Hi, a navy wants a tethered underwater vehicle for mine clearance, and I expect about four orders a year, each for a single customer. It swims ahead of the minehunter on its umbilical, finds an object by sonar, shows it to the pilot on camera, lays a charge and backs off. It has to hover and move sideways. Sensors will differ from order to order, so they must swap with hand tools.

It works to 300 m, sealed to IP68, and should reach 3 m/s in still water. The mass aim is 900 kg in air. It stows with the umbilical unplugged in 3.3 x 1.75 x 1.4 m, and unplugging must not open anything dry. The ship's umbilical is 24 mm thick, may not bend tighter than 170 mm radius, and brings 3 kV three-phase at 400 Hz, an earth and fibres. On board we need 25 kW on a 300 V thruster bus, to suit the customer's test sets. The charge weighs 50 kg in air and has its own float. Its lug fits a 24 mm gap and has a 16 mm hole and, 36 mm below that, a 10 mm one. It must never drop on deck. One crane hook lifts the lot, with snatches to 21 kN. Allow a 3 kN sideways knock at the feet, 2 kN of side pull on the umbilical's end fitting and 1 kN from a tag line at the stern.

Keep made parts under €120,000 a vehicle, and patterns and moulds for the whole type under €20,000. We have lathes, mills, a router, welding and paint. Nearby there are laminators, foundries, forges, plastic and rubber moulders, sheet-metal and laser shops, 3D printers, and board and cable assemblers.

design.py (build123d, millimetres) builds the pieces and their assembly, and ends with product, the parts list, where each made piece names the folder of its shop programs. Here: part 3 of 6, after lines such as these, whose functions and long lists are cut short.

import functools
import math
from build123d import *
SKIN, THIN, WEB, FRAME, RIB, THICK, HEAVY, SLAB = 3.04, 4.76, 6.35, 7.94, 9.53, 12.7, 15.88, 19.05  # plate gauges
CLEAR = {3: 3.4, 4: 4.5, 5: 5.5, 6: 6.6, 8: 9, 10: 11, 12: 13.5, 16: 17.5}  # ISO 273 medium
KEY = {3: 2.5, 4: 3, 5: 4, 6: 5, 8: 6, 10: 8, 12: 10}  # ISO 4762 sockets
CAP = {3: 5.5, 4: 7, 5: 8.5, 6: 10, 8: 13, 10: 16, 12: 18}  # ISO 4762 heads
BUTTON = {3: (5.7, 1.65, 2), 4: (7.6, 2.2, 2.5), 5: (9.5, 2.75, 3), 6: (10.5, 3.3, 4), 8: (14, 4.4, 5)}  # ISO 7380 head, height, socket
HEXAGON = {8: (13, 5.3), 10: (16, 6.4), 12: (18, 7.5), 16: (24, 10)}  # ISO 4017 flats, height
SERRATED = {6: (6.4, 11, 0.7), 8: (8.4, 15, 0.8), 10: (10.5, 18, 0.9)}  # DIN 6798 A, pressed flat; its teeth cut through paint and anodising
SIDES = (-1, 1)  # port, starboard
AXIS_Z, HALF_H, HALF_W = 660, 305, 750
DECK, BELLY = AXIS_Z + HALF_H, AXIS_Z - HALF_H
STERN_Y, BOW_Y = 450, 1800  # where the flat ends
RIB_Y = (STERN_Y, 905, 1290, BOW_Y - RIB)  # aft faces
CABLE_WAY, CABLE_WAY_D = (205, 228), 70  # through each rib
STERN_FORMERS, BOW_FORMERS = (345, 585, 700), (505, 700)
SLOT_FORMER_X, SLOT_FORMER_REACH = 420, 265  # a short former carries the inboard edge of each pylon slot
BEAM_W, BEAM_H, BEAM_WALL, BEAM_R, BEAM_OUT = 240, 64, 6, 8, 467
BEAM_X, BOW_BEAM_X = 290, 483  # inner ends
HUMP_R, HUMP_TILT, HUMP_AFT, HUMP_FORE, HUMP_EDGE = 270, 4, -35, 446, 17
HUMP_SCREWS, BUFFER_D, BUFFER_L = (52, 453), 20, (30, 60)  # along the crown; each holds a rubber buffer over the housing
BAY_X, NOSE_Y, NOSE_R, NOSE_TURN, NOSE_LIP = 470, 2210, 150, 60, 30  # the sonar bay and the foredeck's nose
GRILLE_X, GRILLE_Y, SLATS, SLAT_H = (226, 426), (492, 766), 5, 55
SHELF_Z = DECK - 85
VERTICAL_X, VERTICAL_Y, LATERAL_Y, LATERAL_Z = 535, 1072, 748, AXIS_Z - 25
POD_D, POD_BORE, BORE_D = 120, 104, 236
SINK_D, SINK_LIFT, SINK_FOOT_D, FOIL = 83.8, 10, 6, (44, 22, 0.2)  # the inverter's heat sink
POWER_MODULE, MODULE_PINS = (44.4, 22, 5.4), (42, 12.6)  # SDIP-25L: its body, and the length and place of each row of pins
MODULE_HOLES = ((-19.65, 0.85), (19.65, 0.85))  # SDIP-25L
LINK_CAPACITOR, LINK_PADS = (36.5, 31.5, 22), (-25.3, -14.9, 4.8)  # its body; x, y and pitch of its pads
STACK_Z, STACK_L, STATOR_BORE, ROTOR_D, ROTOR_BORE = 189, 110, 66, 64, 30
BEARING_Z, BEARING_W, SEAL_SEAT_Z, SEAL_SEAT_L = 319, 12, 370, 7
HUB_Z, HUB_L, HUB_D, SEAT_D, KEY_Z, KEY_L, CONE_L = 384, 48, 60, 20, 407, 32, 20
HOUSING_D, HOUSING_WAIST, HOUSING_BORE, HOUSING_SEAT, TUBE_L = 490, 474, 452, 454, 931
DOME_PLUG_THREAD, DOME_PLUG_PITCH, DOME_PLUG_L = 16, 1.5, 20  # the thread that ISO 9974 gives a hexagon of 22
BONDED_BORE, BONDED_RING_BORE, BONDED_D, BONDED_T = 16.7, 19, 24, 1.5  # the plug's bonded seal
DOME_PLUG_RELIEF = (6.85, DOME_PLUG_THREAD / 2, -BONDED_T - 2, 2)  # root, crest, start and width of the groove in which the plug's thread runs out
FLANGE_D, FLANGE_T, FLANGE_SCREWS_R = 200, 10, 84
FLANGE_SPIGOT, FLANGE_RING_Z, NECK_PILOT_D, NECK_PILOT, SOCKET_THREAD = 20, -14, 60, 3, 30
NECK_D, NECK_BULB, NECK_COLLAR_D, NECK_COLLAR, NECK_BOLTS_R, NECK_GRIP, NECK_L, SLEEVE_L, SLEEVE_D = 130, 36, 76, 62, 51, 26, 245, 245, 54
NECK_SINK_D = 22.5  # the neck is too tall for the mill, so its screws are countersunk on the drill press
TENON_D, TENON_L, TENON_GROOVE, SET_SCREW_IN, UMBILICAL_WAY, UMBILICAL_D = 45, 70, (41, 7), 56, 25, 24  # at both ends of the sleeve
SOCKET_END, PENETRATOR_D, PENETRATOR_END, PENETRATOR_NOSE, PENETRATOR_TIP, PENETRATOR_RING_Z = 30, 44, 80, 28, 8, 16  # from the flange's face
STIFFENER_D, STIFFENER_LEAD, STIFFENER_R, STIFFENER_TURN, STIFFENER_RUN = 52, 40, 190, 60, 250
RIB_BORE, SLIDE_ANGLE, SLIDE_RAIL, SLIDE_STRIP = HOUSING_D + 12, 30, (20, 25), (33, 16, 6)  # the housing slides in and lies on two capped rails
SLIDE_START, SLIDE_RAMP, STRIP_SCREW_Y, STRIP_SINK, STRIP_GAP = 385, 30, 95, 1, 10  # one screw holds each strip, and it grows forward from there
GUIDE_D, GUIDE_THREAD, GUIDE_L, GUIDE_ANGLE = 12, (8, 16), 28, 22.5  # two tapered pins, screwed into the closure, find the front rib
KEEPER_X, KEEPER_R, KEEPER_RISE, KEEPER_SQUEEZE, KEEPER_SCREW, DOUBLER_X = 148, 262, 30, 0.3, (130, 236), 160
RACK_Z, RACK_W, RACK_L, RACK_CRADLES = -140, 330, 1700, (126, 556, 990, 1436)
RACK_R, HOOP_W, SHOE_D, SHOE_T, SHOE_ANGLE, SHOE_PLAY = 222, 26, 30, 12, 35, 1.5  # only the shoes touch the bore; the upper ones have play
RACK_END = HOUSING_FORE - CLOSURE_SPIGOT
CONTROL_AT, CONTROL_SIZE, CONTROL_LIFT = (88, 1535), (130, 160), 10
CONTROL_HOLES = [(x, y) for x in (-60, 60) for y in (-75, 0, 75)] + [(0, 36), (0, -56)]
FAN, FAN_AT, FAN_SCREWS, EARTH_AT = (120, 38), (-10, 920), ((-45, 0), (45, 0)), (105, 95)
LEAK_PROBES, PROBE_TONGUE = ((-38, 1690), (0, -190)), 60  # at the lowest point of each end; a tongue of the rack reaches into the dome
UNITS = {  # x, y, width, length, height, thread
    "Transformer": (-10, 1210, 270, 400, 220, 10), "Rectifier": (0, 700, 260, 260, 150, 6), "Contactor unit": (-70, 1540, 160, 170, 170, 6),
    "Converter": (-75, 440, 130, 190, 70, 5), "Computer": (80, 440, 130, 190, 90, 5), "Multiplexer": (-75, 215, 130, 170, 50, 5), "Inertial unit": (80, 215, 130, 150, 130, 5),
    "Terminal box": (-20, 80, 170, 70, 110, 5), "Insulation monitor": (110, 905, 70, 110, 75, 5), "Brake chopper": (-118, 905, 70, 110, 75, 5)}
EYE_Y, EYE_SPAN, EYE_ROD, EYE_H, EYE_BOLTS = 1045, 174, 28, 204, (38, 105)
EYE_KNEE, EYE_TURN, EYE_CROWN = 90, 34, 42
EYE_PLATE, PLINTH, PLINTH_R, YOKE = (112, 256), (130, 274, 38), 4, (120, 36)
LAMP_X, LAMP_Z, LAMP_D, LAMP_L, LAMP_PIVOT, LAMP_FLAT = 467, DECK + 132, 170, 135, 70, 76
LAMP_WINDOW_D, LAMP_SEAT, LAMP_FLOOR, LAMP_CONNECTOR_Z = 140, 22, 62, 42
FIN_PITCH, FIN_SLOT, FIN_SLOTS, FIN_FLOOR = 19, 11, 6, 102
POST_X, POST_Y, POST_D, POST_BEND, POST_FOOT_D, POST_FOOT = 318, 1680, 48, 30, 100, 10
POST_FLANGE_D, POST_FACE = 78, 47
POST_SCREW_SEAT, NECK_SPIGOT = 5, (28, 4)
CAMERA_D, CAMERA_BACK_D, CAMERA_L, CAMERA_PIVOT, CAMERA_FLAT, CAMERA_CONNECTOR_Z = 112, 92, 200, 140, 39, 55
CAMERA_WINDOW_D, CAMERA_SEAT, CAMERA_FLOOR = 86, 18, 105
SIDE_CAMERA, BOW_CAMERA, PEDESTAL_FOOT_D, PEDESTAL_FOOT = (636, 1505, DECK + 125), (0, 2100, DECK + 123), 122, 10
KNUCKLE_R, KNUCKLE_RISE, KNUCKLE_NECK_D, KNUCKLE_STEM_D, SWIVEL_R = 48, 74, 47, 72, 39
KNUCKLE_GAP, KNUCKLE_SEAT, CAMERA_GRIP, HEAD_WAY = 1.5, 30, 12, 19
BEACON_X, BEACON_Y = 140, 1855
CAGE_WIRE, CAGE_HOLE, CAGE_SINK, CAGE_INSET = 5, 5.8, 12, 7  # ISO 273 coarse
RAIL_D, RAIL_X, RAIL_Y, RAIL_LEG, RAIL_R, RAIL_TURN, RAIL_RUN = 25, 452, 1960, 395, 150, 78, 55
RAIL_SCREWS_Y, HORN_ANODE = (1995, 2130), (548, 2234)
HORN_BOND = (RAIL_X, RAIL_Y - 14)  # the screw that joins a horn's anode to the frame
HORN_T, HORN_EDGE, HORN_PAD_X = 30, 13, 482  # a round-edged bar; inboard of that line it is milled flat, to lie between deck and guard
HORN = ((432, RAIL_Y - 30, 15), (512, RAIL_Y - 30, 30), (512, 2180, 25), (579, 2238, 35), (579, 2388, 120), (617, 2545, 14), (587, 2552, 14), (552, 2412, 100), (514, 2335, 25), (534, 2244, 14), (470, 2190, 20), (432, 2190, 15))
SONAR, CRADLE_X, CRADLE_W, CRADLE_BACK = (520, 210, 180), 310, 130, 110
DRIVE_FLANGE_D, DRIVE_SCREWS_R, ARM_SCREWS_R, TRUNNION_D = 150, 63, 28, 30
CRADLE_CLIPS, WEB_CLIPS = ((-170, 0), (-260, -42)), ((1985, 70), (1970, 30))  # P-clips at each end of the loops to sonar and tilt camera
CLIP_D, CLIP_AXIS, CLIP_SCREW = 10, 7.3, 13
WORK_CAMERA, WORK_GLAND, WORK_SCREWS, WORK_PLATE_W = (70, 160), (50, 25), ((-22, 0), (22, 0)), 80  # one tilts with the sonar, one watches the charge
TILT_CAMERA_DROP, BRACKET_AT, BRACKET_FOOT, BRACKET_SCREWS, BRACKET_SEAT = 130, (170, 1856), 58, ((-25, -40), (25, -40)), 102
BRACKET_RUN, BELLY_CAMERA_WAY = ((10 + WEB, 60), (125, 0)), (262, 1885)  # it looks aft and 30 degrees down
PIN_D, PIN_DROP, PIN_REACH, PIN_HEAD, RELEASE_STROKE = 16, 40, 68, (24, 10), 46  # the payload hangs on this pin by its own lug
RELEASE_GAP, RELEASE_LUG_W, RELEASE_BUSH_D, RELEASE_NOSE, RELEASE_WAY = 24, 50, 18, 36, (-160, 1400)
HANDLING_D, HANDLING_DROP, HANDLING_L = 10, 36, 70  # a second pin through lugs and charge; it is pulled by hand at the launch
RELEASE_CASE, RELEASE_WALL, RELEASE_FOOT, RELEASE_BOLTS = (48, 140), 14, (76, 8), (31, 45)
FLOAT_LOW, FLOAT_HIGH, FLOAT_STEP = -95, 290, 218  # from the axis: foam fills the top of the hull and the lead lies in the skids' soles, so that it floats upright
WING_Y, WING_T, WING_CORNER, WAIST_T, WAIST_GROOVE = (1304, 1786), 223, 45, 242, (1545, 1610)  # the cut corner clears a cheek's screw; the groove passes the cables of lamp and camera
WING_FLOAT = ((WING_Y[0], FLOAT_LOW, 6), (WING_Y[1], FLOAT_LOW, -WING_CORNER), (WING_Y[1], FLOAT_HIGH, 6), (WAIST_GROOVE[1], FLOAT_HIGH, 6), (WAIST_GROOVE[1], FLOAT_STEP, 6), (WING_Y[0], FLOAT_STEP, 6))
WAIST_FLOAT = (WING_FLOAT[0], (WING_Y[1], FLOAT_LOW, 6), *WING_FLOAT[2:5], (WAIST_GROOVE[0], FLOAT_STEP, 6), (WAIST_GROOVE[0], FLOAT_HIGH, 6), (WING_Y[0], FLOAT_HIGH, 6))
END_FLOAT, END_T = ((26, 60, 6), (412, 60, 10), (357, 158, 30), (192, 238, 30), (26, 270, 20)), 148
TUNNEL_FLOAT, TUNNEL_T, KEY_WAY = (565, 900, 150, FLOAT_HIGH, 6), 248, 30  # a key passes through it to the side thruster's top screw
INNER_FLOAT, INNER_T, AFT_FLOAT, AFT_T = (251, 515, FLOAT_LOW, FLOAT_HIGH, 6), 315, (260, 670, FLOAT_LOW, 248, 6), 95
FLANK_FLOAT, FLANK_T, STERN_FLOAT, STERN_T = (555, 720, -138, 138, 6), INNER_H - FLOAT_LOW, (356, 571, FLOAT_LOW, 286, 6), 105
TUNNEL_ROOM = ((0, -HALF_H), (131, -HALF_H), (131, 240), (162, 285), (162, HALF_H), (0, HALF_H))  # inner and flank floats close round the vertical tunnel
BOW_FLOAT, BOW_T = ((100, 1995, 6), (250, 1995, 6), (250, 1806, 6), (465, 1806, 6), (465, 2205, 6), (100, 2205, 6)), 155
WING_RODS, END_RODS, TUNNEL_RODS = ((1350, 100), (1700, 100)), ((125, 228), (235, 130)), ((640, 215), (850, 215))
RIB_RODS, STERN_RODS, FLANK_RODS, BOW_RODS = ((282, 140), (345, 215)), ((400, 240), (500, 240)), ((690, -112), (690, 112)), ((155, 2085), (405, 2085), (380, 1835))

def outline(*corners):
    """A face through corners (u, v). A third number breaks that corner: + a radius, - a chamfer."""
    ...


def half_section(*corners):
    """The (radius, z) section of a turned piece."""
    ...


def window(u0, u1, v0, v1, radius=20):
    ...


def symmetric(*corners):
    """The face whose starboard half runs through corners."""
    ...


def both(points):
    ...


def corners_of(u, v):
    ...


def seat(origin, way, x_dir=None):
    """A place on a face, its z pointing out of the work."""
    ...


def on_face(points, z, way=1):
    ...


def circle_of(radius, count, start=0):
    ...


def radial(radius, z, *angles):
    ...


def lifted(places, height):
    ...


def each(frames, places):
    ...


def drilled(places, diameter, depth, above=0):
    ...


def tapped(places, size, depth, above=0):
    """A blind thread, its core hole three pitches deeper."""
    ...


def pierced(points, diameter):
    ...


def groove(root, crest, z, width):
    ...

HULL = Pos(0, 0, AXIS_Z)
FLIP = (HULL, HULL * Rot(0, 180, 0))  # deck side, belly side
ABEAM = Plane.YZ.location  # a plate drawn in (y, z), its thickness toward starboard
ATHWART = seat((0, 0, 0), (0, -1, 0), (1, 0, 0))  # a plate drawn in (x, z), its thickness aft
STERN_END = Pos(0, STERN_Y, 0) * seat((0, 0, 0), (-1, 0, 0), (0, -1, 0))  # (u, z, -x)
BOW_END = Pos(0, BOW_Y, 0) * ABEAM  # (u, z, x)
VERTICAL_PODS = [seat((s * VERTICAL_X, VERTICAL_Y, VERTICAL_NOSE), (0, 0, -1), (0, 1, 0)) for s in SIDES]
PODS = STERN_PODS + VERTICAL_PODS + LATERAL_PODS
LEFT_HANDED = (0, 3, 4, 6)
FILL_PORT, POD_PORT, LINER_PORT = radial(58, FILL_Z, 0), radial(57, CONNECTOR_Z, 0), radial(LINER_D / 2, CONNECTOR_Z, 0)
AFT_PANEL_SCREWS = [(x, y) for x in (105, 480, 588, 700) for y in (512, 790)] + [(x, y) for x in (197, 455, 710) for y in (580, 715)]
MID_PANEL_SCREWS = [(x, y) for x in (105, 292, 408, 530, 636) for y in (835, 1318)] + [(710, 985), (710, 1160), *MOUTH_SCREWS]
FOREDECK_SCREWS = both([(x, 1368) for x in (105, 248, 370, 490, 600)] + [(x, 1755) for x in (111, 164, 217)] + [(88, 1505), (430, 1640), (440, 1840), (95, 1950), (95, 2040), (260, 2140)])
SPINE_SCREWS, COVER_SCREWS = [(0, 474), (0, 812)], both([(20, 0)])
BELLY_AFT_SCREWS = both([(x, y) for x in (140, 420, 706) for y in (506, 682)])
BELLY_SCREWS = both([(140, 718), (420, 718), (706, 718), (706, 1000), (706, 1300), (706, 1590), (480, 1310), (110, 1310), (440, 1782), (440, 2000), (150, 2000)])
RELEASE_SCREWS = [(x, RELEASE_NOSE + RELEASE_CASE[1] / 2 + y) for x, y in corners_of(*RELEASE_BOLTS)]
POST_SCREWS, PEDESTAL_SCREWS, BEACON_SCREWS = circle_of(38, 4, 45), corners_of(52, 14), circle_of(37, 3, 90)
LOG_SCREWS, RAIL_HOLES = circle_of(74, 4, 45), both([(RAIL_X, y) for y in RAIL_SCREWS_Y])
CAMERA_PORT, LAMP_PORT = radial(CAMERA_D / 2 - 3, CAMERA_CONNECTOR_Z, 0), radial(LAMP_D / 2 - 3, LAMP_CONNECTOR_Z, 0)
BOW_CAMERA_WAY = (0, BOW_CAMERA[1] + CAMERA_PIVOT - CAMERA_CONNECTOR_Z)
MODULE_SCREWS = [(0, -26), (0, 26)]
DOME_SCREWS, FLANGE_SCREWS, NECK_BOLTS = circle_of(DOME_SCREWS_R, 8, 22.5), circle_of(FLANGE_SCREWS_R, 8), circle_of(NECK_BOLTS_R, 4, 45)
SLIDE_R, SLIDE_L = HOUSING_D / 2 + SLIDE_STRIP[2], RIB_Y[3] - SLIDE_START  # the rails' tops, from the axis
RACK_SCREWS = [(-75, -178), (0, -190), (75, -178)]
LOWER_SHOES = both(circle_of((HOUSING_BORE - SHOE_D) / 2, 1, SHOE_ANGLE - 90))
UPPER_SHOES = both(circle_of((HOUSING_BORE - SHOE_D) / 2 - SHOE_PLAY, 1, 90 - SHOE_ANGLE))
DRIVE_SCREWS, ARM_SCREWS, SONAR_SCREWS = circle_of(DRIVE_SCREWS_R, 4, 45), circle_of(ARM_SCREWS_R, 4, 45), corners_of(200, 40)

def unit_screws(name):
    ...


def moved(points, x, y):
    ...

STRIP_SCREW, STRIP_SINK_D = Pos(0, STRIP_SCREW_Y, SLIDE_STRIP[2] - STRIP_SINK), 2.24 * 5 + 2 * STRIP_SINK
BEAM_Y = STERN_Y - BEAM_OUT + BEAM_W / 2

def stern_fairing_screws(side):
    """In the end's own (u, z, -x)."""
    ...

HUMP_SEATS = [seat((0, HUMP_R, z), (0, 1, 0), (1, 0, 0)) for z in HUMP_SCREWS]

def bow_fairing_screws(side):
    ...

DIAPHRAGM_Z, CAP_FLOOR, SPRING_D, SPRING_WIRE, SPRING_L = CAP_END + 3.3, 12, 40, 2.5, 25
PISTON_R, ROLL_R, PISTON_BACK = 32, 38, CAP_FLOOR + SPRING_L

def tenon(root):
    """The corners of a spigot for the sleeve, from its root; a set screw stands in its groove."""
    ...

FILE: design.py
def make_umbilical_neck():
    """Its step holds the plug in the socket and takes the umbilical's pull."""
    pilot, collar, bore = NECK_PILOT_D / 2 - 0.05, NECK_COLLAR_D / 2, PENETRATOR_D / 2
    with BuildPart() as neck:
        revolve(half_section((bore, 0.5 - NECK_PILOT, -1), (pilot, 0.5 - NECK_PILOT, -0.5), (pilot, 0), (NECK_D / 2, 0, -0.5), (NECK_D / 2, NECK_BULB, 16), (collar, NECK_BULB, 1), (collar, NECK_COLLAR, 3), (32, NECK_COLLAR + 4, 3),
                             (SLEEVE_D / 2, NECK_L, -0.5), *tenon(NECK_L), (UMBILICAL_WAY / 2, PENETRATOR_END), (bore, PENETRATOR_END)), Axis.Z)
        with Locations(*on_face(NECK_BOLTS, NECK_GRIP)):
            CounterSinkHole(CLEAR[10] / 2, NECK_SINK_D / 2, NECK_GRIP, 90)
        drilled(on_face(NECK_BOLTS, NECK_GRIP), NECK_SINK_D, 0, NECK_BULB - NECK_GRIP)
    return neck.part


SLEEVE_SCREWS = [at for z in (SET_SCREW_IN, SLEEVE_L - SET_SCREW_IN) for at in radial(SLEEVE_D / 2, z, 270)]


def make_umbilical_sleeve():
    way, bore, depth = UMBILICAL_WAY / 2, TENON_D / 2, TENON_L + 1
    with BuildPart() as sleeve:
        revolve(half_section((bore, 0, -2.2), (SLEEVE_D / 2, 0, -0.5), (SLEEVE_D / 2, SLEEVE_L, -0.5), (bore, SLEEVE_L, -2.2), (bore, SLEEVE_L - depth), (way, SLEEVE_L - depth), (way, depth), (bore, depth)), Axis.Z)
        drilled(SLEEVE_SCREWS, 6, 6, 1)
    return sleeve.part


def make_dome_plug():
    stud = DOME_PLUG_THREAD / 2
    with BuildPart() as plug:
        revolve(half_section((0, -DOME_PLUG_L), (stud, -DOME_PLUG_L, -1), *groove(*DOME_PLUG_RELIEF), (stud, 0), (21, 0, -0.5), (21, 8, 2), (13, 8), (13, 22, -1.5), (0, 22)), Axis.Z)
        with BuildSketch(Plane.XY.offset(8)):
            Circle(22)
            RegularPolygon(11, 6, major_radius=False, mode=Mode.SUBTRACT)
        extrude(amount=14, mode=Mode.SUBTRACT)
    return plug.part


def control_screws():
    return moved(CONTROL_HOLES, *CONTROL_AT)


def make_rack_floor():
    with BuildPart() as floor:
        with BuildSketch():
            add(symmetric((PROBE_TONGUE / 2, LEAK_PROBES[1][1] - 28, 15), (PROBE_TONGUE / 2, RACK_END - RACK_L, 15), (RACK_W / 2, RACK_END - RACK_L, 3), (RACK_W / 2, RACK_END, 3)))
            for name, (x, y, width, length, _, size) in UNITS.items():
                pierced(moved(unit_screws(name), x, y), CLEAR[size])
                if min(width, length) > 100:
                    add(window(x - width / 2 + 35, x + width / 2 - 35, y - length / 2 + 35, y + length / 2 - 35, 15), mode=Mode.SUBTRACT)
            pierced(control_screws(), 3)
            pierced(moved(FAN_SCREWS, *FAN_AT), CLEAR[5])
            pierced(LEAK_PROBES, 16)
            pierced([EARTH_AT], 6)
        extrude(amount=-WEB)
    return floor.part


def make_rack_cradle():
    with BuildPart() as cradle:
        with BuildSketch():
            Circle(RACK_R)
            add(window(-RACK_W / 2 + 8, RACK_W / 2 - 8, -HOUSING_BORE, RACK_Z - WEB, 0), mode=Mode.INTERSECT)
            pierced(RACK_SCREWS, CLEAR[8])
            pierced(LOWER_SHOES, 6)
        extrude(amount=WEB)
    return cradle.part


def make_rack_hoop():
    """It holds the rack down in the bore, however the vehicle lies."""
    with BuildPart() as arch:
        with BuildSketch():
            Circle(RACK_R)
            Circle(RACK_R - HOOP_W, mode=Mode.SUBTRACT)
            add(window(-RACK_R - 1, RACK_R + 1, RACK_Z, RACK_R + 1, 0), mode=Mode.INTERSECT)
            pierced(UPPER_SHOES, 6)
        extrude(amount=WEB)
    return arch.part


def make_rack_shoe():
    with BuildPart() as shoe:
        revolve(half_section((CLEAR[6] / 2, 0), (SHOE_D / 2, 0, -3), (SHOE_D / 2, SHOE_T, -3), (CLEAR[6] / 2, SHOE_T)), Axis.Z)
    return shoe.part


def make_control_board():
    with BuildPart() as board:
        with BuildSketch():
            Rectangle(*CONTROL_SIZE)
            pierced(CONTROL_HOLES, 3.2)
        extrude(amount=1.6)
    return board.part


# ================================================================ deck gear
def make_plinth():
    with BuildPart() as plinth:
        with BuildSketch(Plane.XZ):
            RectangleRounded(PLINTH[0], PLINTH[2], PLINTH_R, align=(Align.CENTER, Align.MAX))
        extrude(amount=PLINTH[1] / 2, both=True)
        drilled(on_face(corners_of(*EYE_BOLTS), 0), CLEAR[16], PLINTH[2])
    return plinth.part


def make_eye_plate():
    with BuildPart() as plate:
        with BuildSketch():
            RectangleRounded(*EYE_PLATE, 10)
            pierced(corners_of(*EYE_BOLTS), CLEAR[16])
            pierced([(0, side * EYE_SPAN / 2) for side in SIDES], EYE_ROD + 0.4)
        extrude(amount=THICK)
    return plate.part

def hoop(span, height, rod):
    """A U of round rod that stands on z = 0, its crown's centre line at that height."""
    with BuildPart() as bent:
        with BuildLine(Plane.YZ):
            leg = Line((-span / 2, 0), (-span / 2, height - span / 2))
            bow = JernArc(leg @ 1, leg % 1, span / 2, -180)
            Line(bow @ 1, (span / 2, 0))
        with BuildSketch(), Locations((0, -span / 2)):
            Circle(rod / 2)
        sweep()
    return bent.part


EYE_SIN, EYE_COS = math.sin(math.radians(EYE_TURN)), math.cos(math.radians(EYE_TURN))
EYE_RUN = (EYE_SPAN / 2 - EYE_KNEE * (1 - EYE_COS) - EYE_CROWN * EYE_COS) / EYE_SIN
EYE_LEG = EYE_H - EYE_KNEE * EYE_SIN - EYE_RUN * EYE_COS - EYE_CROWN * (1 - EYE_SIN)


def make_lifting_eye():
    """Peaked, so that the hook pulls along its flanks."""
    with BuildPart() as eye:
        with BuildLine(Plane.YZ):
            tail = Line((-EYE_SPAN / 2, 0), (-EYE_SPAN / 2, EYE_LEG))
            for radius, turn, run in ((EYE_KNEE, EYE_TURN, EYE_RUN), (EYE_CROWN, 180 - 2 * EYE_TURN, EYE_RUN), (EYE_KNEE, EYE_TURN, EYE_LEG)):
                bend = JernArc(tail @ 1, tail % 1, radius, -turn)
                tail = Line(bend @ 1, bend @ 1 + (bend % 1) * run)
        with BuildSketch(), Locations((0, -EYE_SPAN / 2)):
            Circle(EYE_ROD / 2)
        sweep()
    return eye.part


def bezel_screws(window_d):
    return circle_of(window_d / 2 + 6.5, 4, 45)


def make_bezel(window_d):
    with BuildPart() as bezel:
        with BuildSketch():
            Circle(window_d / 2 + 12.5)
            Circle(window_d / 2 - 8, mode=Mode.SUBTRACT)
            pierced(bezel_screws(window_d), CLEAR[4])
        extrude(amount=-SKIN)
    return bezel.part


def lamp_pivot(side):
    return radial(LAMP_FLAT, LAMP_PIVOT, -90 * side)


def make_lamp_body(side):
    radius, centre, pivot = LAMP_D / 2, LAMP_L - LAMP_D / 2, lamp_pivot(side)
    with BuildPart() as lamp:
        revolve(half_section((radius, 0, 2), (radius, 22), (radius - 2, 24), (radius - 2, LAMP_L, radius - 2), (0, LAMP_L), (0, LAMP_FLOOR), (52, LAMP_FLOOR, 2), (52, LAMP_SEAT),
                             (LAMP_WINDOW_D / 2, LAMP_SEAT), (LAMP_WINDOW_D / 2, 0, -1)), Axis.Z)
        tapped(on_face(bezel_screws(LAMP_WINDOW_D), 0, -1), 4, 11)
        with BuildSketch(Plane.XY.offset(FIN_FLOOR)), GridLocations(FIN_PITCH, 0, FIN_SLOTS, 1):
            Rectangle(FIN_SLOT, LAMP_D)
        extrude(amount=centre, mode=Mode.SUBTRACT)
        drilled(pivot, 44, 0, 12)
        tapped(pivot, 12, 16)
        drilled(LAMP_PORT, 28, 0, 4)
        drilled(LAMP_PORT, 16, 33)
        tapped(on_face(MODULE_SCREWS, LAMP_FLOOR, -1), 4, 10)
    return lamp.part


def pane(diameter, length):
    """Acrylic, with a groove for an O-ring of 3."""
    rim = diameter / 2 - 0.1
    with BuildPart() as glass:
        revolve(half_section((0, -length), (rim, -length, -0.5), *groove(diameter / 2 - 2.3, rim, -11, 4.15), (rim, 0, -1), (0, 0)), Axis.Z)
    return glass.part


def make_lamp_window():
    return pane(LAMP_WINDOW_D, LAMP_SEAT)


def make_camera_window():
    return pane(CAMERA_WINDOW_D, CAMERA_SEAT)


NECK_SPAN = LAMP_X - LAMP_FLAT - POST_X - POST_FACE


def make_lamp_neck():
    bore, spigot, depth = CLEAR[12] / 2, NECK_SPIGOT[0] / 2 - 0.2, NECK_SPIGOT[1] - 0.5
    with BuildPart() as neck:
        revolve(half_section((bore, -depth), (spigot, -depth, -0.5), (spigot, 0), (29, 0, -0.5), (29, 3), (20, 9, 5), (20, NECK_SPAN, -0.5), (bore, NECK_SPAN)), Axis.Z)
    return neck.part


def post_casting(stock=0):
    """An elbow between two flanges. stock: left on both their faces."""
    height = LAMP_Z - DECK
    with BuildPart() as post:
        with BuildLine(Plane.XZ):
            leg = Line((0, 0), (0, height - POST_BEND))
            elbow = JernArc(leg @ 1, leg % 1, POST_BEND, -90)
            Line(elbow @ 1, (POST_FACE, height))
        with BuildSketch():
            Circle(POST_D / 2)
        sweep()
        for at, diameter, thickness in ((Plane.XY, POST_FOOT_D, POST_FOOT), (Plane((POST_FACE, 0, height), z_dir=(-1, 0, 0)), POST_FLANGE_D, POST_FACE - POST_BEND - 4)):
            revolve(at * half_section((0, -stock), (diameter / 2, -stock), (diameter / 2, thickness, 3), (0, thickness)), Axis(at.origin, at.z_dir))
            fillet([edge for edge in post.edges().filter_by(GeomType.CIRCLE) if abs(edge.radius - POST_D / 2) < 0.01 and (edge.arc_center - at.origin - at.z_dir * thickness).length < 0.01], 3)
    return post.part


def make_lamp_post():
    face, back = radial(POST_FACE, LAMP_Z - DECK, 0), radial(-POST_SCREW_SEAT, LAMP_Z - DECK, 180)
    with BuildPart() as post:
        add(post_casting())
        drilled(on_face(POST_SCREWS, POST_FOOT), CLEAR[6], POST_FOOT)
        drilled(face, *NECK_SPIGOT)
        drilled(back, HEAD_WAY, 0, POST_D)
        drilled(face, CLEAR[12], POST_FACE)
    return post.part


def make_camera_body():
    front, back = CAMERA_D / 2, CAMERA_BACK_D / 2
    pivot = radial(CAMERA_FLAT, CAMERA_PIVOT, 0)
    with BuildPart() as camera:
        revolve(half_section((front, 0, 2), (front, 88, 20), (back, 108, 12), (back, CAMERA_L, 38), (0, CAMERA_L), (0, CAMERA_FLOOR), (35, CAMERA_FLOOR, 2), (35, CAMERA_SEAT),
                             (CAMERA_WINDOW_D / 2, CAMERA_SEAT), (CAMERA_WINDOW_D / 2, 0, -1)), Axis.Z)
        tapped(on_face(bezel_screws(CAMERA_WINDOW_D), 0, -1), 4, 11)
        drilled(pivot, 48, 0, 10)
        tapped(pivot, 12, 24)
        drilled(CAMERA_PORT, 28, 0, 4)
        drilled(CAMERA_PORT, 16, 21)
        tapped(on_face(MODULE_SCREWS, CAMERA_FLOOR, -1), 4, 10)
    return camera.part


KNUCKLE_Z, SWIVEL_H = SIDE_CAMERA[2] - CAMERA_FLAT - KNUCKLE_RISE - SHELF_Z - RIB, BOW_CAMERA[2] - CAMERA_FLAT - DECK


def ball_on(stem, radius, z):
    """A ball at that height, blended into the half section of its stem."""
    with BuildPart() as ball:
        with BuildSketch(Plane.XZ) as section:
            with Locations((0, z)):
                Circle(radius)
            split(bisect_by=Plane.YZ)
            add(stem)
            fillet([v for v in section.vertices() if 1 < v.X < radius - 1 and abs(math.hypot(v.X, v.Y - z) - radius) < 0.01], 8)
        revolve(axis=Axis.Z)
    return ball.part


def camera_foot(stem):
    return [(0, 0), (PEDESTAL_FOOT_D / 2, 0, -0.5), (PEDESTAL_FOOT_D / 2, PEDESTAL_FOOT, 2), (stem / 2, PEDESTAL_FOOT, 2)]


def knuckle_stand_blank():
    return ball_on(outline(*camera_foot(KNUCKLE_STEM_D), (KNUCKLE_STEM_D / 2, KNUCKLE_Z), (0, KNUCKLE_Z)), KNUCKLE_R, KNUCKLE_Z)


def knuckle_blank():
    neck = KNUCKLE_NECK_D / 2
    return ball_on(outline((0, 0), (neck, 0), (neck, KNUCKLE_RISE, -0.5), (0, KNUCKLE_RISE)), KNUCKLE_R, 0)


def make_knuckle_stand():
    """Half of the knuckle's ball; the other half tilts on its flat face, and one screw clamps the two."""
    lap = radial(0, KNUCKLE_Z, 0)
    with BuildPart() as stand:
        add(knuckle_stand_blank())
        drilled(lap, 2 * (KNUCKLE_R + KNUCKLE_GAP), 0, KNUCKLE_R + 1)
        tapped(lap, 12, 24)
        drilled(on_face(PEDESTAL_SCREWS, PEDESTAL_FOOT), CLEAR[6], PEDESTAL_FOOT)
    return stand.part


def make_knuckle():
    """The camera pans on its neck."""
    head, clamp = on_face([(0, 0)], KNUCKLE_RISE - CAMERA_GRIP, -1), radial(KNUCKLE_SEAT, 0, 0)
    with BuildPart() as knuckle:
        add(knuckle_blank())
        drilled(radial(0, 0, 180), 2 * (KNUCKLE_R + KNUCKLE_GAP), 0, KNUCKLE_R + 1)
        for screw, grip in ((head, CAMERA_GRIP), (clamp, KNUCKLE_SEAT)):
            drilled(screw, HEAD_WAY, 0, KNUCKLE_RISE + KNUCKLE_R)
            drilled(screw, CLEAR[12], grip)
    return knuckle.part


def make_bow_swivel():
    """A low knuckle in one piece, on which the bow camera pans."""
    neck, waist, middle, head = KNUCKLE_NECK_D / 2, SWIVEL_R - 8, SWIVEL_H / 2, on_face([(0, 0)], SWIVEL_H - CAMERA_GRIP, -1)
    with BuildPart() as swivel:
        add(ball_on(outline(*camera_foot(2 * waist), (waist, middle), (neck, middle), (neck, SWIVEL_H, -0.5), (0, SWIVEL_H)), SWIVEL_R, middle))
        drilled(head, HEAD_WAY, 0, SWIVEL_H)
        drilled(head, CLEAR[12], CAMERA_GRIP)
        drilled(on_face(PEDESTAL_SCREWS, PEDESTAL_FOOT), CLEAR[6], PEDESTAL_FOOT)
    return swivel.part


def cage_span(beacon):
    return beacon[1] - 2 * CAGE_INSET


def cage_screws(beacon):
    return radial(beacon[1] / 2, beacon[2] - CAGE_SINK / 2, 0, 90, 180, 270)


def make_beacon_base(beacon):
    stem, cup, height, _ = beacon
    leg = cage_span(beacon) / 2
    with BuildPart() as base:
        revolve(half_section((11, 0), (44, 0, -0.5), (44, 7, 2), (stem / 2, 7, 1), (stem / 2, 0.4 * height, 20), (cup / 2, height - 30, 20), (cup / 2, height, 1.5), (8, height), (8, height - 20), (11, height - 20)), Axis.Z)
        drilled(on_face(BEACON_SCREWS, 7), CLEAR[5], 7)
        drilled(on_face([(0, -leg), (0, leg)], height), CAGE_HOLE, CAGE_SINK)
        drilled(on_face([(-leg, 0), (leg, 0)], height), CAGE_HOLE, CAGE_SINK + CAGE_WIRE + 0.5)
        drilled(cage_screws(beacon), 4, CAGE_INSET)
    return base.part


def make_cage_wire(beacon):
    return hoop(cage_span(beacon), beacon[3] + CAGE_SINK, CAGE_WIRE)


RAIL_BOW_R = (RAIL_X - RAIL_R * (1 - math.cos(math.radians(RAIL_TURN))) - RAIL_RUN * math.sin(math.radians(RAIL_TURN))) / math.cos(math.radians(RAIL_TURN))


def make_bow_guard():
    with BuildPart() as rail:
        with BuildLine():
            tail = Line((-RAIL_X, 0), (-RAIL_X, RAIL_LEG))
            for radius, turn, run in ((RAIL_R, RAIL_TURN, RAIL_RUN), (RAIL_BOW_R, 180 - 2 * RAIL_TURN, RAIL_RUN), (RAIL_R, RAIL_TURN, RAIL_LEG)):
                bend = JernArc(tail @ 1, tail % 1, radius, -turn)
                tail = Line(bend @ 1, bend @ 1 + (bend % 1) * run)
        with BuildSketch(Plane.XZ), Locations((-RAIL_X, 0)):
            Circle(RAIL_D / 2)
        sweep()
        drilled(on_face(moved(RAIL_HOLES, 0, -RAIL_Y), RAIL_D), CLEAR[8], 2 * RAIL_D)
    return rail.part


def horn_casting():
    with BuildPart() as horn:
        extrude(Pos(0, 0, -HORN_T / 2) * outline(*HORN), HORN_T)
        fillet(horn.edges().filter_by(Plane.XY), HORN_EDGE)
    return horn.part


def make_horn():
    """The same on both faces, so that it serves either side."""
    with BuildPart() as horn:
        add(horn_casting())
        for side in SIDES:
            extrude(Pos(0, 0, side * SLAB / 2) * window(0, HORN_PAD_X, BOW_Y, HORN_ANODE[1], 0), side * HORN_T, mode=Mode.SUBTRACT)
        for points, diameter in (([(RAIL_X, y) for y in RAIL_SCREWS_Y], CLEAR[8]), ([HORN_ANODE], 10), ([HORN_BOND], CLEAR[6])):
            drilled(on_face(points, HORN_T / 2), diameter, HORN_T)
    return horn.part


CRADLE_BEND = 10


def make_cradle():
    inside, back, half = CRADLE_X - WEB, -CRADLE_BACK, CRADLE_W / 2
    with BuildPart() as cradle:
        extrude(outline((-CRADLE_X, half), (-CRADLE_X, back - WEB, CRADLE_BEND + WEB), (CRADLE_X, back - WEB, CRADLE_BEND + WEB), (CRADLE_X, half), (inside, half), (inside, back, CRADLE_BEND), (-inside, back, CRADLE_BEND), (-inside, half)), half, both=True)
        extrude(Plane.YZ * outline((back - 20, -half), (half, -half, half), (half, half, half), (back - 20, half)), CRADLE_X, both=True, mode=Mode.INTERSECT)
        extrude(Plane.XZ.offset(CRADLE_BACK) * symmetric((WORK_PLATE_W / 2, 0), (WORK_PLATE_W / 2, -TILT_CAMERA_DROP - WORK_CAMERA[0] / 2, 15)), WEB, dir=(0, -1, 0))  # the camera's tongue
        drilled([seat((x, back, -TILT_CAMERA_DROP), (0, 1, 0)) for x, _ in WORK_SCREWS], CLEAR[6], WEB)
        drilled([seat((s * CRADLE_X, y, z), (s, 0, 0)) for s in SIDES for y, z in ARM_SCREWS], CLEAR[8], WEB)
        drilled([seat((x, back, z), (0, 1, 0)) for x, z in SONAR_SCREWS], CLEAR[8], WEB)
        drilled([seat((0, back, 0), (0, 1, 0))], 40, WEB)
        drilled([seat((x, back, z + CLIP_SCREW), (0, 1, 0)) for x, z in CRADLE_CLIPS], 5, WEB)
    return cradle.part


TILT_SPAN, TRUNNION_FLANGE, BUSH_FLANGE, BUSH_L = BAY_X - CRADLE_X, 14, 4, 40
MOUNT_L = TILT_SPAN - TRUNNION_FLANGE - BUSH_FLANGE - 3  # the trunnion floats, and takes up the weldment's width
JOURNAL_D = TRUNNION_D - 0.25  # wet acetal swells


def make_trunnion():
    with BuildPart() as trunnion:
        revolve(half_section((0, 0), (39, 0, -0.5), (39, TRUNNION_FLANGE, -0.5), (JOURNAL_D / 2, TRUNNION_FLANGE), (JOURNAL_D / 2, TRUNNION_FLANGE + BUSH_L + 6, -1), (0, TRUNNION_FLANGE + BUSH_L + 6)), Axis.Z)
        drilled(on_face(ARM_SCREWS, TRUNNION_FLANGE), 8, TRUNNION_FLANGE)
    return trunnion.part


def make_trunnion_mount():
    with BuildPart() as mount:
        revolve(half_section((16, 0), (DRIVE_FLANGE_D / 2, 0, -0.5), (DRIVE_FLANGE_D / 2, 12, 1), (42, 12, 5), (28, MOUNT_L, -1), (19, MOUNT_L, -0.8), (19, MOUNT_L - BUSH_L), (16, MOUNT_L - BUSH_L)), Axis.Z)
        drilled(on_face(DRIVE_SCREWS, 12), CLEAR[8], 12)
    return mount.part


def make_trunnion_bush():
    with BuildPart() as bush:
        revolve(half_section((TRUNNION_D / 2, 2 - BUSH_L), (19.04, 2 - BUSH_L, -0.8), (19.04, 0), (23, 0), (23, BUSH_FLANGE), (TRUNNION_D / 2, BUSH_FLANGE, -0.8)), Axis.Z)
    return bush.part


# ================================================================ bought parts
def turned(*corners):
    with BuildPart() as part:
        revolve(half_section(*corners), Axis.Z)
    return part.part


def ring(bore, outside, start, end):
    return turned((bore / 2, start), (outside / 2, start), (outside / 2, end), (bore / 2, end))


def bearing_ring(bore, outside, outer):
    """One ring of a ball bearing; the row of balls is drawn as a band on the outer one, in the inner's raceway."""
    gap, row = 0.05 * outer, BEARING_W / 3
    face, back = bore / 2 + 0.16 * (outside - bore) + gap, (outside if outer else bore) / 2
    return turned((back, 0, -0.3), (face, 0), *groove(face - 0.8, face, row + gap, row - 2 * gap), (face, BEARING_W), (back, BEARING_W, -0.3))


def socket_screw(size, length, head, key, top):
    with BuildPart() as screw:
        revolve(half_section((0, -length), (size / 2, -length, -min(0.6, 0.12 * size)), *head, (0, top)), Axis.Z)
        with BuildSketch(Plane.XY.offset(top)):
            RegularPolygon(key / 2, 6, major_radius=False)
        extrude(amount=-0.6 * key, mode=Mode.SUBTRACT)
    return screw.part


@functools.cache
def make_cap_screw(size, length):
    return socket_screw(size, length, [(size / 2, 0), (CAP[size] / 2, 0), (CAP[size] / 2, size, -0.08 * size)], KEY[size], size)


@functools.cache
def make_button_screw(size, length):
    across, height, key = BUTTON[size]
    return socket_screw(size, length, [(size / 2, 0), (across / 2, 0), (across / 2, 0.15 * height), (0.42 * across, 0.55 * height), (0.22 * across, height)], key, height)


def make_countersunk_screw(size, length):
    return socket_screw(size, length, [(size / 2, -0.62 * size), (1.12 * size, 0)], size - 2, 0)


def make_set_screw(size, length):
    return socket_screw(size, length, [(size / 2, 0)], size / 2, 0)


@functools.cache
def make_hex_bolt(size, length):
    with BuildPart() as bolt:
        revolve(half_section((0, -length), (size / 2, -length, -0.6), (size / 2, 0), (0, 0)), Axis.Z)
        with BuildSketch():
            RegularPolygon(HEXAGON[size][0] / 2, 6, major_radius=False)
        extrude(amount=HEXAGON[size][1])
    return bolt.part


@functools.cache
def make_lock_nut(size):
    height, top = {8: (6.8, 9.2), 10: (8.4, 11.4)}[size]
    with BuildPart() as nut:
        with BuildSketch():
            RegularPolygon(HEXAGON[size][0] / 2, 6, major_radius=False)
        extrude(amount=height)
        Cylinder(HEXAGON[size][0] / 2 - 0.5, top, align=(Align.CENTER, Align.CENTER, Align.MIN))
        Hole(size / 2)
    return nut.part


def make_serrated_washer(size):
    bore, outside, thickness = SERRATED[size]
    return ring(bore, outside, 0, thickness)


def make_rod(length):
    return turned((0, -length), (4, -length, -0.6), (4, 0), (0, 0))


def make_dowel():
    return turned((0, 0), (4, 0, -0.8), (4, 18, -0.8), (0, 18))


def make_guide_pin():
    radius, (size, length) = GUIDE_D / 2, GUIDE_THREAD
    with BuildPart() as pin:
        revolve(half_section((0, -length), (size / 2, -length, -0.8), (size / 2, 0), (radius, 0), (radius, GUIDE_L - 14), (radius - 2.5, GUIDE_L, 0.6), (0, GUIDE_L)), Axis.Z)
        with BuildSketch(Plane.XY.offset(GUIDE_L)):
            RegularPolygon(2, 6, major_radius=False)
        extrude(amount=-5, mode=Mode.SUBTRACT)
    return pin.part


def make_handling_pin():  # its balls are drawn in
    radius = HANDLING_D / 2 - 0.03
    return turned((0, -HANDLING_L), (radius, -HANDLING_L, -1), (radius, 0), (10, 0, -0.5), (10, 4, 1), (7, 8, 2), (7, 24, 2), (12, 28, 1), (12, 33, 2), (4, 33), (4, 38, -0.5), (0, 38))


def make_o_ring(bore, cord):
    with BuildPart() as seal:
        Torus((bore + cord) / 2, cord / 2)
    return seal.part


def make_circlip(bore, outside, thickness, gap):
    with BuildPart() as clip:
        with BuildSketch():
            Circle(outside / 2)
            Circle(bore / 2, mode=Mode.SUBTRACT)
            Rectangle(gap, outside, align=(Align.CENTER, Align.MAX), mode=Mode.SUBTRACT)
        extrude(amount=thickness)
    return clip.part


def make_stator():
    start, end, stack, bore = STACK_Z, STACK_Z + STACK_L, POD_BORE / 2 - 0.025, STATOR_BORE / 2
    return turned((bore, start), (35, start), (35, start - 12, 4), (47, start - 12, 4), (47, start), (stack, start), (stack, end), (47, end), (47, end + 13, 4), (35, end + 13, 4), (35, end), (bore, end))


def make_diaphragm():
    """Its fold rolls between piston and cap; its rim is squeezed from 2 to 1.7."""
    top, fold, wall = DIAPHRAGM_Z, PISTON_BACK + 2, 1.2
    return turned((0, top), (PISTON_R, top, 1), (PISTON_R, fold, 3), (ROLL_R, fold, 3), (ROLL_R, top, 1.5), (47, top), (47, top + 2), (ROLL_R - wall, top + 2, 2.7),
                  (ROLL_R - wall, fold + wall, 3 - wall), (PISTON_R + wall, fold + wall, 3 - wall), (PISTON_R + wall, top + wall, 1 + wall), (0, top + wall))


def make_face_seal():
    """Its rubber bellows grips the shaft."""
    start = BEARING_Z + 2 * BEARING_W + 1.2
    return turned((12.3, start), (16, start), (16, start + 3), (19, start + 3), (19, start + 7), (17, start + 7), (17, SEAL_SEAT_Z - 7), (19, SEAL_SEAT_Z - 7), (19, SEAL_SEAT_Z - 2), (16, SEAL_SEAT_Z - 2), (16, SEAL_SEAT_Z), (13, SEAL_SEAT_Z), (13, start + 10), (12.3, start + 10))


def make_key():
    with BuildPart() as key:
        with BuildSketch():
            SlotOverall(KEY_L, 6)
        extrude(amount=6)
    return key.part


def make_fill_plug():
    return socket_screw(10, 8, [(5, 0), (7, 0), (7, 3)], 5, 3)


CONNECTOR_L, CONNECTOR_THREAD = 46, 14


def make_connector(shell):
    """A bulkhead socket with its keyed plug and locking sleeve."""
    radius = shell / 2
    with BuildPart() as connector:
        revolve(half_section((0, -CONNECTOR_THREAD), (8, -CONNECTOR_THREAD, -0.8), (8, 0), (radius - 3.5, 8), (radius - 3.5, 10), (radius, 10, -1), (radius, 30, -1), (radius - 3, 30), (radius - 4.5, CONNECTOR_L), (0, CONNECTOR_L)), Axis.Z)
        with BuildSketch():
            RegularPolygon(11, 6, major_radius=False)
        extrude(amount=8)
    return connector.part


def make_angle_connector():
    with BuildPart() as connector:
        revolve(half_section((0, -CONNECTOR_THREAD), (8, -CONNECTOR_THREAD, -0.8), (8, 0), (12.5, 0), (12.5, 28, 4), (0, 28)), Axis.Z)
        with BuildSketch(Plane.YZ), Locations((0, 18)):
            Circle(8)
        extrude(amount=30)
    return connector.part


SOCKET_STEM = FLANGE_T - NECK_PILOT + FLANGE_SPIGOT


def make_umbilical_socket():
    """A bulkhead socket with its own O-ring; it holds the pressure with or without the plug."""
    stem, shell, end = SOCKET_THREAD / 2, PENETRATOR_NOSE / 2 + 4, NECK_PILOT + SOCKET_END
    with BuildPart() as body:
        revolve(half_section((0, -SOCKET_STEM), (stem, -SOCKET_STEM, -1), (stem, 0), (shell - 0.5, 0), (shell - 0.5, end, -0.5), (0, end)), Axis.Z)
        with BuildSketch():
            RegularPolygon(shell, 6, major_radius=False)
        extrude(amount=10)
        revolve(half_section((0, NECK_PILOT + PENETRATOR_TIP), (PENETRATOR_NOSE / 2, NECK_PILOT + PENETRATOR_TIP), (PENETRATOR_NOSE / 2, end - 2), (PENETRATOR_NOSE / 2 + 0.7, end), (0, end)), Axis.Z, mode=Mode.SUBTRACT)
    return body.part


def make_penetrator():
    """The plug, with the aramid braid potted in it. It is moulded on last, once stiffener, sleeve and neck are threaded on the cable."""
    body, nose, tip = PENETRATOR_D / 2 - 0.05, PENETRATOR_NOSE / 2 - 0.05, PENETRATOR_TIP + 0.5
    return turned((0, tip), (nose, tip, -1), *groove(PENETRATOR_NOSE / 2 - 1.5, nose, PENETRATOR_RING_Z, 2.65), (nose, SOCKET_END), (body, SOCKET_END, -1), (body, PENETRATOR_END, -1), (0, PENETRATOR_END))


def make_bend_stiffener():
    """It keeps the umbilical from bending tighter than eight diameters."""
    with BuildPart() as hose:
        with BuildLine(Plane.YZ):
            lead = Line((0, 0), (0, STIFFENER_LEAD))
            bend = JernArc(lead @ 1, lead % 1, STIFFENER_R, STIFFENER_TURN)
            Line(bend @ 1, bend @ 1 + (bend % 1) * STIFFENER_RUN)
        with BuildSketch():
            Circle(STIFFENER_D / 2)
            Circle(UMBILICAL_WAY / 2, mode=Mode.SUBTRACT)
        sweep()
        revolve(Rot(0, 180, 0) * half_section((UMBILICAL_WAY / 2, 0), tenon(0)[0][:2], *tenon(0)[1:]), Axis.Z)
    return hose.part


def make_seal_lip():
    edge, root, proud = BONDED_BORE / 2, BONDED_RING_BORE / 2, 0.15
    return turned((edge, 0.3), (edge + 0.25, -proud), (edge + 0.5, -proud), (root, 0), (root, BONDED_T), (edge + 0.5, BONDED_T + proud), (edge + 0.25, BONDED_T + proud), (edge, BONDED_T - 0.3))


def make_grommet(hole, bore, panel):
    rim = hole / 2 + 1.5
    return turned((bore / 2, -panel - 2, 0.5), (rim, -panel - 2, 0.8), *groove(hole / 2, rim, -panel, panel), (rim, 2, 0.8), (bore / 2, 2, 0.5))


def make_buffer(length):
    return turned((0, -length), (BUFFER_D / 2, -length, 3), (BUFFER_D / 2, 0, -1), (2.5, 0), (2.5, -8), (0, -8))


def make_clip():  # band and lining in one
    with BuildPart() as clip:
        with BuildSketch(Plane.XZ):
            Rectangle(CLIP_SCREW + 6, 1.8, align=Align.MIN)
            with Locations((0, CLIP_AXIS)):
                Circle(CLIP_AXIS)
                Circle(CLIP_D / 2, mode=Mode.SUBTRACT)
        extrude(amount=6, both=True)
        drilled(on_face([(CLIP_SCREW, 0)], 1.8), 5.3, 1.8)
    return clip.part


def make_foil():
    with BuildPart() as foil:
        with BuildSketch():
            Rectangle(*FOIL[:2])
            pierced(MODULE_HOLES, CLEAR[3])
        extrude(amount=-FOIL[2])
    return foil.part


def make_power_module():
    """It is screwed to the heat sink first, and soldered with the sink's feet on the board; the pins are drawn as two strips."""
    top, (length, row) = SINK_LIFT - FOIL[2], MODULE_PINS
    with BuildPart() as module:
        with Locations((0, 0, top)):
            Box(*POWER_MODULE, align=(Align.CENTER, Align.CENTER, Align.MAX))
        with BuildSketch(Plane.YZ):
            add(window(-row - 0.25, row + 0.25, 0, top - 2, 0))
            add(window(-row + 0.25, row - 0.25, 0, top - 2.5, 0), mode=Mode.SUBTRACT)
        extrude(amount=length / 2, both=True)
        drilled(on_face(MODULE_HOLES, top), CLEAR[3], POWER_MODULE[2])
    return module.part


def make_link_capacitor():
    with BuildPart() as capacitor:
        with BuildSketch():
            RectangleRounded(*LINK_CAPACITOR[:2], 1.5)
        extrude(amount=LINK_CAPACITOR[2])
    return capacitor.part


def make_unit(name):
    _, _, width, length, height, size = UNITS[name]
    with BuildPart() as unit:
        with BuildSketch():
            RectangleRounded(width, length, 6)
        extrude(amount=height)
        if height > 140:  # cooling ribs
            with BuildSketch(Plane.XY.offset(height - 12)), GridLocations(0, 30, 1, length // 30 - 2):
                Rectangle(width, 14)
            extrude(amount=12, mode=Mode.SUBTRACT)
        drilled(on_face(unit_screws(name), 0, -1), size, 20)
    return unit.part


def make_fan():
    """It drives the housing's air along the power units and back along the sea-cooled wall."""
    side, depth = FAN
    with BuildPart() as fan:
        with BuildSketch(Plane.XZ), Locations((0, side / 2)):
            RectangleRounded(side, side, 4)
            Circle(side / 2 - 4, mode=Mode.SUBTRACT)
            Circle(side / 5)
            with PolarLocations(0, 7):
                Rectangle(side / 2 - 2, 12, align=(Align.MIN, Align.CENTER))
        extrude(amount=depth / 2, both=True)
        drilled(on_face(FAN_SCREWS, 0, -1), 5, 12)
    return fan.part


def make_earth_lug():
    with BuildPart() as lug:
        with BuildSketch():
            Circle(6.5)
            Rectangle(7, 20, align=(Align.CENTER, Align.MAX))
            Circle(3.25, mode=Mode.SUBTRACT)
        extrude(amount=1)
        with BuildSketch(Plane.XZ.offset(10)), Locations((0, 3.5)):
            Circle(3)
        extrude(amount=10)
    return lug.part


def make_module(diameter, length, lens):
    """A lamp's or camera's insert, standing on the floor of its body."""
    with BuildPart() as module:
        revolve(half_section((0, 0), (diameter / 2, 0), (diameter / 2, 6), (lens / 2, 6), (lens / 2, length, -2), (0, length)), Axis.Z)
        drilled(on_face(MODULE_SCREWS, 6), CLEAR[4], 6)
    return module.part


def make_beacon(beacon):
    radius, height = cage_span(beacon) / 2 - 6, beacon[3] - 14
    return turned((0, -18), (8, -18, -0.8), (8, 0), (radius, 0), (radius, 22, -1), (radius - 2, 22), (radius - 2, height, radius - 3), (0, height))


def make_probe(body):
    """A depth, echo or leak sensor with a flat head and an M16 stem."""
    return turned((0, -body), (7, -body), (7, -FRAME - 4), (8, -FRAME - 4), (8, 0), (25, 0), (25, 7, 2), (12, 7), (12, 11, 2), (0, 11))


def make_depth_switch():
    with BuildPart() as switch:
        revolve(half_section((0, -CONNECTOR_THREAD), (8, -CONNECTOR_THREAD, -0.8), (8, 0), (11, 0), (11, 30, -1), (3, 30), (3, 26), (0, 26)), Axis.Z)
        with BuildSketch():
            RegularPolygon(12, 6, major_radius=False)
        extrude(amount=10)
    return switch.part


def make_work_camera():
    """It stands on its back; the LEDs lie in a ring round its domed port."""
    (diameter, length), (reach, height) = WORK_CAMERA, WORK_GLAND
    radius, front = diameter / 2, length - 16
    with BuildPart() as camera:
        revolve(half_section((0, 0), (radius - 3, 0, -1), (radius - 3, front - 34), (radius, front - 30), (radius, front, -1), (radius - 3, front), (radius - 3, front - 2), (20, front - 2), (20, length, 17), (0, length)), Axis.Z)
        with BuildSketch(Plane.YZ), Locations((0, height)):
            Circle(9)
        extrude(amount=reach)
        drilled(on_face(WORK_SCREWS, 0, -1), 6, 12)
    return camera.part


def make_doppler_log():
    with BuildPart() as log:
        revolve(half_section((0, -18), (45, -18), (62, -8), (62, FRAME), (85, FRAME), (85, FRAME + 14), (60, FRAME + 14), (60, 110, 8), (0, 110)), Axis.Z)
        drilled(on_face(LOG_SCREWS, FRAME, -1), 6, 14)
    return log.part


def make_sonar():
    width, depth, height = SONAR
    with BuildPart() as sonar:
        with BuildSketch():
            add(symmetric((width / 2, -CRADLE_BACK, 8), (width / 2, depth - CRADLE_BACK - 45, 30), (width / 5, depth - CRADLE_BACK, 300)))
        extrude(amount=height / 2, both=True)
        drilled([seat((x, -CRADLE_BACK, z), (0, -1, 0)) for x, z in SONAR_SCREWS], 8, 18)
        with BuildSketch(Plane.XZ.offset(CRADLE_BACK)):
            Circle(13)
        extrude(amount=30)
    return sonar.part


ROTATOR_L = TILT_SPAN - TRUNNION_FLANGE - 2


def make_rotator_case():
    with BuildPart() as case:
        revolve(half_section((0, 0), (DRIVE_FLANGE_D / 2, 0), (DRIVE_FLANGE_D / 2, 12), (50, 12), (50, ROTATOR_L, 5), (15.05, ROTATOR_L), (15.05, ROTATOR_L - 60), (0, ROTATOR_L - 60)), Axis.Z)
        with BuildSketch(Plane.YZ), Locations((0, 75)):
            Circle(28)  # the motor, across the worm wheel
        extrude(amount=-130)
        drilled(on_face([(0, 0)], ROTATOR_L), 30.1, 60)
        drilled(on_face(DRIVE_SCREWS, 12), CLEAR[8], 12)
    return case.part


def make_rotator_output():
    with BuildPart() as output:
        revolve(half_section((0, 0), (39, 0), (39, TRUNNION_FLANGE), (15, TRUNNION_FLANGE), (15, TRUNNION_FLANGE + 61.9), (0, TRUNNION_FLANGE + 61.9)), Axis.Z)
        drilled(on_face(ARM_SCREWS, TRUNNION_FLANGE), 8, TRUNNION_FLANGE)
    return output.part


def make_release_case():
    """Drawn about its pin, which leaves it along z; y is up."""
    (width, length), (foot, sole) = RELEASE_CASE, RELEASE_FOOT
    with BuildPart() as case:
        with BuildSketch():
            add(outline((-width / 2, PIN_DROP), (-width / 2, -width / 2, width / 2), (width / 2, -width / 2, width / 2), (width / 2, PIN_DROP)))
            add(window(-foot / 2, foot / 2, PIN_DROP - sole, PIN_DROP, 0))
        extrude(amount=-length)
        drilled(on_face([(0, 0)], 0), PIN_D + 0.1, RELEASE_WALL)
        drilled(on_face([(0, 0)], -RELEASE_WALL), PIN_HEAD[0] + 0.1, PIN_HEAD[1] + RELEASE_STROKE)
        drilled([seat((x, PIN_DROP, RELEASE_NOSE - y), (0, 1, 0)) for x, y in RELEASE_SCREWS], CLEAR[6], sole)
    return case.part


def make_release_pin():
    head, back = PIN_HEAD[0] / 2, -RELEASE_WALL - PIN_HEAD[1]
    return turned((0, back), (head, back), (head, -RELEASE_WALL), (PIN_D / 2, -RELEASE_WALL), (PIN_D / 2, PIN_REACH, -2), (0, PIN_REACH))


def make_block(size, holes, diameter):
    """Zinc or lead, drilled through along x."""
    with BuildPart() as block:
        with BuildSketch(Plane.YZ):
            RectangleRounded(size[1], size[2], 6)
            pierced(holes, diameter)
        extrude(amount=size[0] / 2, both=True)
    return block.part

FLOATS = {  # outline, thickness, rods
    "Wing": (outline(*WING_FLOAT), WING_T, WING_RODS), "Waist": (outline(*WAIST_FLOAT), WAIST_T, WING_RODS), "End": (outline(*END_FLOAT), END_T, END_RODS),
    "Tunnel": (window(*TUNNEL_FLOAT), TUNNEL_T, TUNNEL_RODS), "Flank": (window(*FLANK_FLOAT), FLANK_T, FLANK_RODS),
    "Inner": (window(*INNER_FLOAT), INNER_T, RIB_RODS), "Aft": (window(*AFT_FLOAT), AFT_T, RIB_RODS), "Stern": (window(*STERN_FLOAT), STERN_T, STERN_RODS), "Bow": (outline(*BOW_FLOAT), BOW_T, BOW_RODS)}
TUNNEL_AXES = {"Inner": seat((VERTICAL_X, 0, INNER_T / 2), (0, 1, 0), (-1, 0, 0)), "Flank": seat((VERTICAL_X, 0, -FLOAT_LOW), (0, 0, 1), (-1, 0, 0))}


@functools.cache
def make_float(name):
    shape, thickness, rods = FLOATS[name]
    with BuildPart() as block:
        with BuildSketch():
            add(shape)
            pierced(rods, 10)
        extrude(amount=thickness)
        if name in TUNNEL_AXES:
            add(TUNNEL_AXES[name] * turned(*TUNNEL_ROOM), mode=Mode.SUBTRACT)
        if name == "Tunnel":
            drilled([seat((LATERAL_Y, FLOAT_HIGH, thickness / 2), (0, 1, 0))], KEY_WAY, FLOAT_HIGH)
    return block.part


def make_horn_anode():
    return turned((0, -75), (26, -75, 4), (28, -35, 15), (46, 0, 2), (5, 0), (5, SLAB - 2, -0.6), (0, SLAB - 2))


def make_eye_bolt():
    with BuildPart() as bolt:
        revolve(half_section((0, -24), (5, -24, -0.6), (5, 0), (10.5, 0), (10.5, 4), (6, 9), (0, 9)), Axis.Z)
        with Locations((0, 0, 28)):
            Torus(21, 4.5, rotation=(90, 0, 0))
    return bolt.part


# ================================================================ places of the copies
def in_pods(*places):
    return each(PODS, places or [Location()])


def handed(left):
    return [pod for k, pod in enumerate(PODS) if (k in LEFT_HANDED) == left]


def mirrored(x, y, z):
    """A flat piece drawn on the starboard side, and the same piece turned over for port."""
    return [Pos(-x, y, z + SKIN) * Rot(0, 180, 0), Pos(x, y, z)]


def abeam(inner, thickness, y=0, z=AXIS_Z):
    return [Pos(-inner - thickness, y, z) * ABEAM, Pos(inner, y, z) * ABEAM]


def side_seats(x, points):
    return [seat((s * x, y, AXIS_Z + z), (s, 0, 0)) for s in SIDES for y, z in points]


def beyond(places, grip):
    """The same holes, on the far side of that thickness."""
    return [at * Pos(0, 0, -grip) * Rot(180, 0, 0) for at in places]


def athwart(y, thickness):
    """A piece drawn in (x, z) on the starboard side, and the same piece turned round for port."""
    return [Pos(0, y, AXIS_Z) * Rot(0, 0, 180) * ATHWART, Pos(0, y + thickness, AXIS_Z) * ATHWART]


RIBS = [Pos(0, y + RIB, AXIS_Z) * ATHWART for y in RIB_Y]
DOUBLERS, KEEPER = [Pos(0, y, AXIS_Z) * ATHWART for y in (RIB_Y[1], RIB_Y[2] + RIB + THICK)], Pos(0, RIB_Y[0], AXIS_Z) * ATHWART
KEEPER_WASHERS = each([KEEPER], on_face(both([KEEPER_SCREW]), RIB))
KEEPER_SCREWS = lifted(KEEPER_WASHERS, 1.6)
SLIDE_RAILS = [HULL * Rot(0, -s * SLIDE_ANGLE, 0) * Pos(0, SLIDE_START, -SLIDE_R) for s in SIDES]
STRIP_SCREWS = each(SLIDE_RAILS, [STRIP_SCREW])
DECK_GROMMETS = [Pos(*BOW_CAMERA_WAY, DECK), *on_face([RELEASE_WAY, BELLY_CAMERA_WAY], BELLY, -1)]
RIB_GROMMETS, LINER_GROMMETS = each(RIBS, on_face(corners_of(*CABLE_WAY), RIB)), each(VERTICAL_PODS, LINER_PORT)
BEACON_GROMMETS = on_face(both([(BEACON_X, BEACON_Y)]), DECK - SKIN)
FORMERS = [HULL * Pos(s * x, 0, 0) * end for end, xs in ((STERN_END, STERN_FORMERS), (BOW_END, BOW_FORMERS)) for s in SIDES for x in xs]
SLOT_FORMERS = [flip * Pos(s * way * SLOT_FORMER_X, 0, 0) * STERN_END for s in SIDES for flip, way in zip(FLIP, (1, -1))]
STERN_BEAMS = [flip * Pos(BEAM_X, BEAM_Y, 0) for flip in FLIP[::-1]]
BOW_BEAMS = [flip * Pos(BOW_BEAM_X, BOW_Y + BEAM_OUT - BEAM_W / 2, 0) for flip in FLIP[::-1]]
SHELVES = [Pos(s * SIDE_CAMERA[0], SIDE_CAMERA[1], SHELF_Z) for s in SIDES]
SLAT_PLACES = [Pos(s * (GRILLE_X[0] + THIN / 2 + k * (GRILLE_X[1] - GRILLE_X[0] - THIN) / (SLATS - 1)) - THIN / 2, GRILLE_Y[0], DECK) * ABEAM for s in SIDES for k in range(SLATS)]
HUMPS = [flip * Pos(0, HUMP_AFT, 0) * Rot(HUMP_TILT, 0, 0) * seat((0, 0, 0), (0, 1, 0), (-1, 0, 0)) for flip in FLIP]
HUMP_SCREW_PLACES = each(HUMPS, HUMP_SEATS)
STERN_SKINS, BOW_SKINS = [flip * STERN_END for flip in FLIP], [flip * BOW_END for flip in FLIP]
STERN_SKIN_SCREWS = each(STERN_SKINS, stern_fairing_screws(-1) + stern_fairing_screws(1))
BOW_SKIN_SCREWS = each(BOW_SKINS, bow_fairing_screws(-1) + bow_fairing_screws(1))
DECK_SCREWS = on_face(both(AFT_PANEL_SCREWS + MID_PANEL_SCREWS) + FOREDECK_SCREWS + SPINE_SCREWS, DECK)
BELLY_SCREW_PLACES = on_face(BELLY_AFT_SCREWS + BELLY_SCREWS, BELLY, -1)
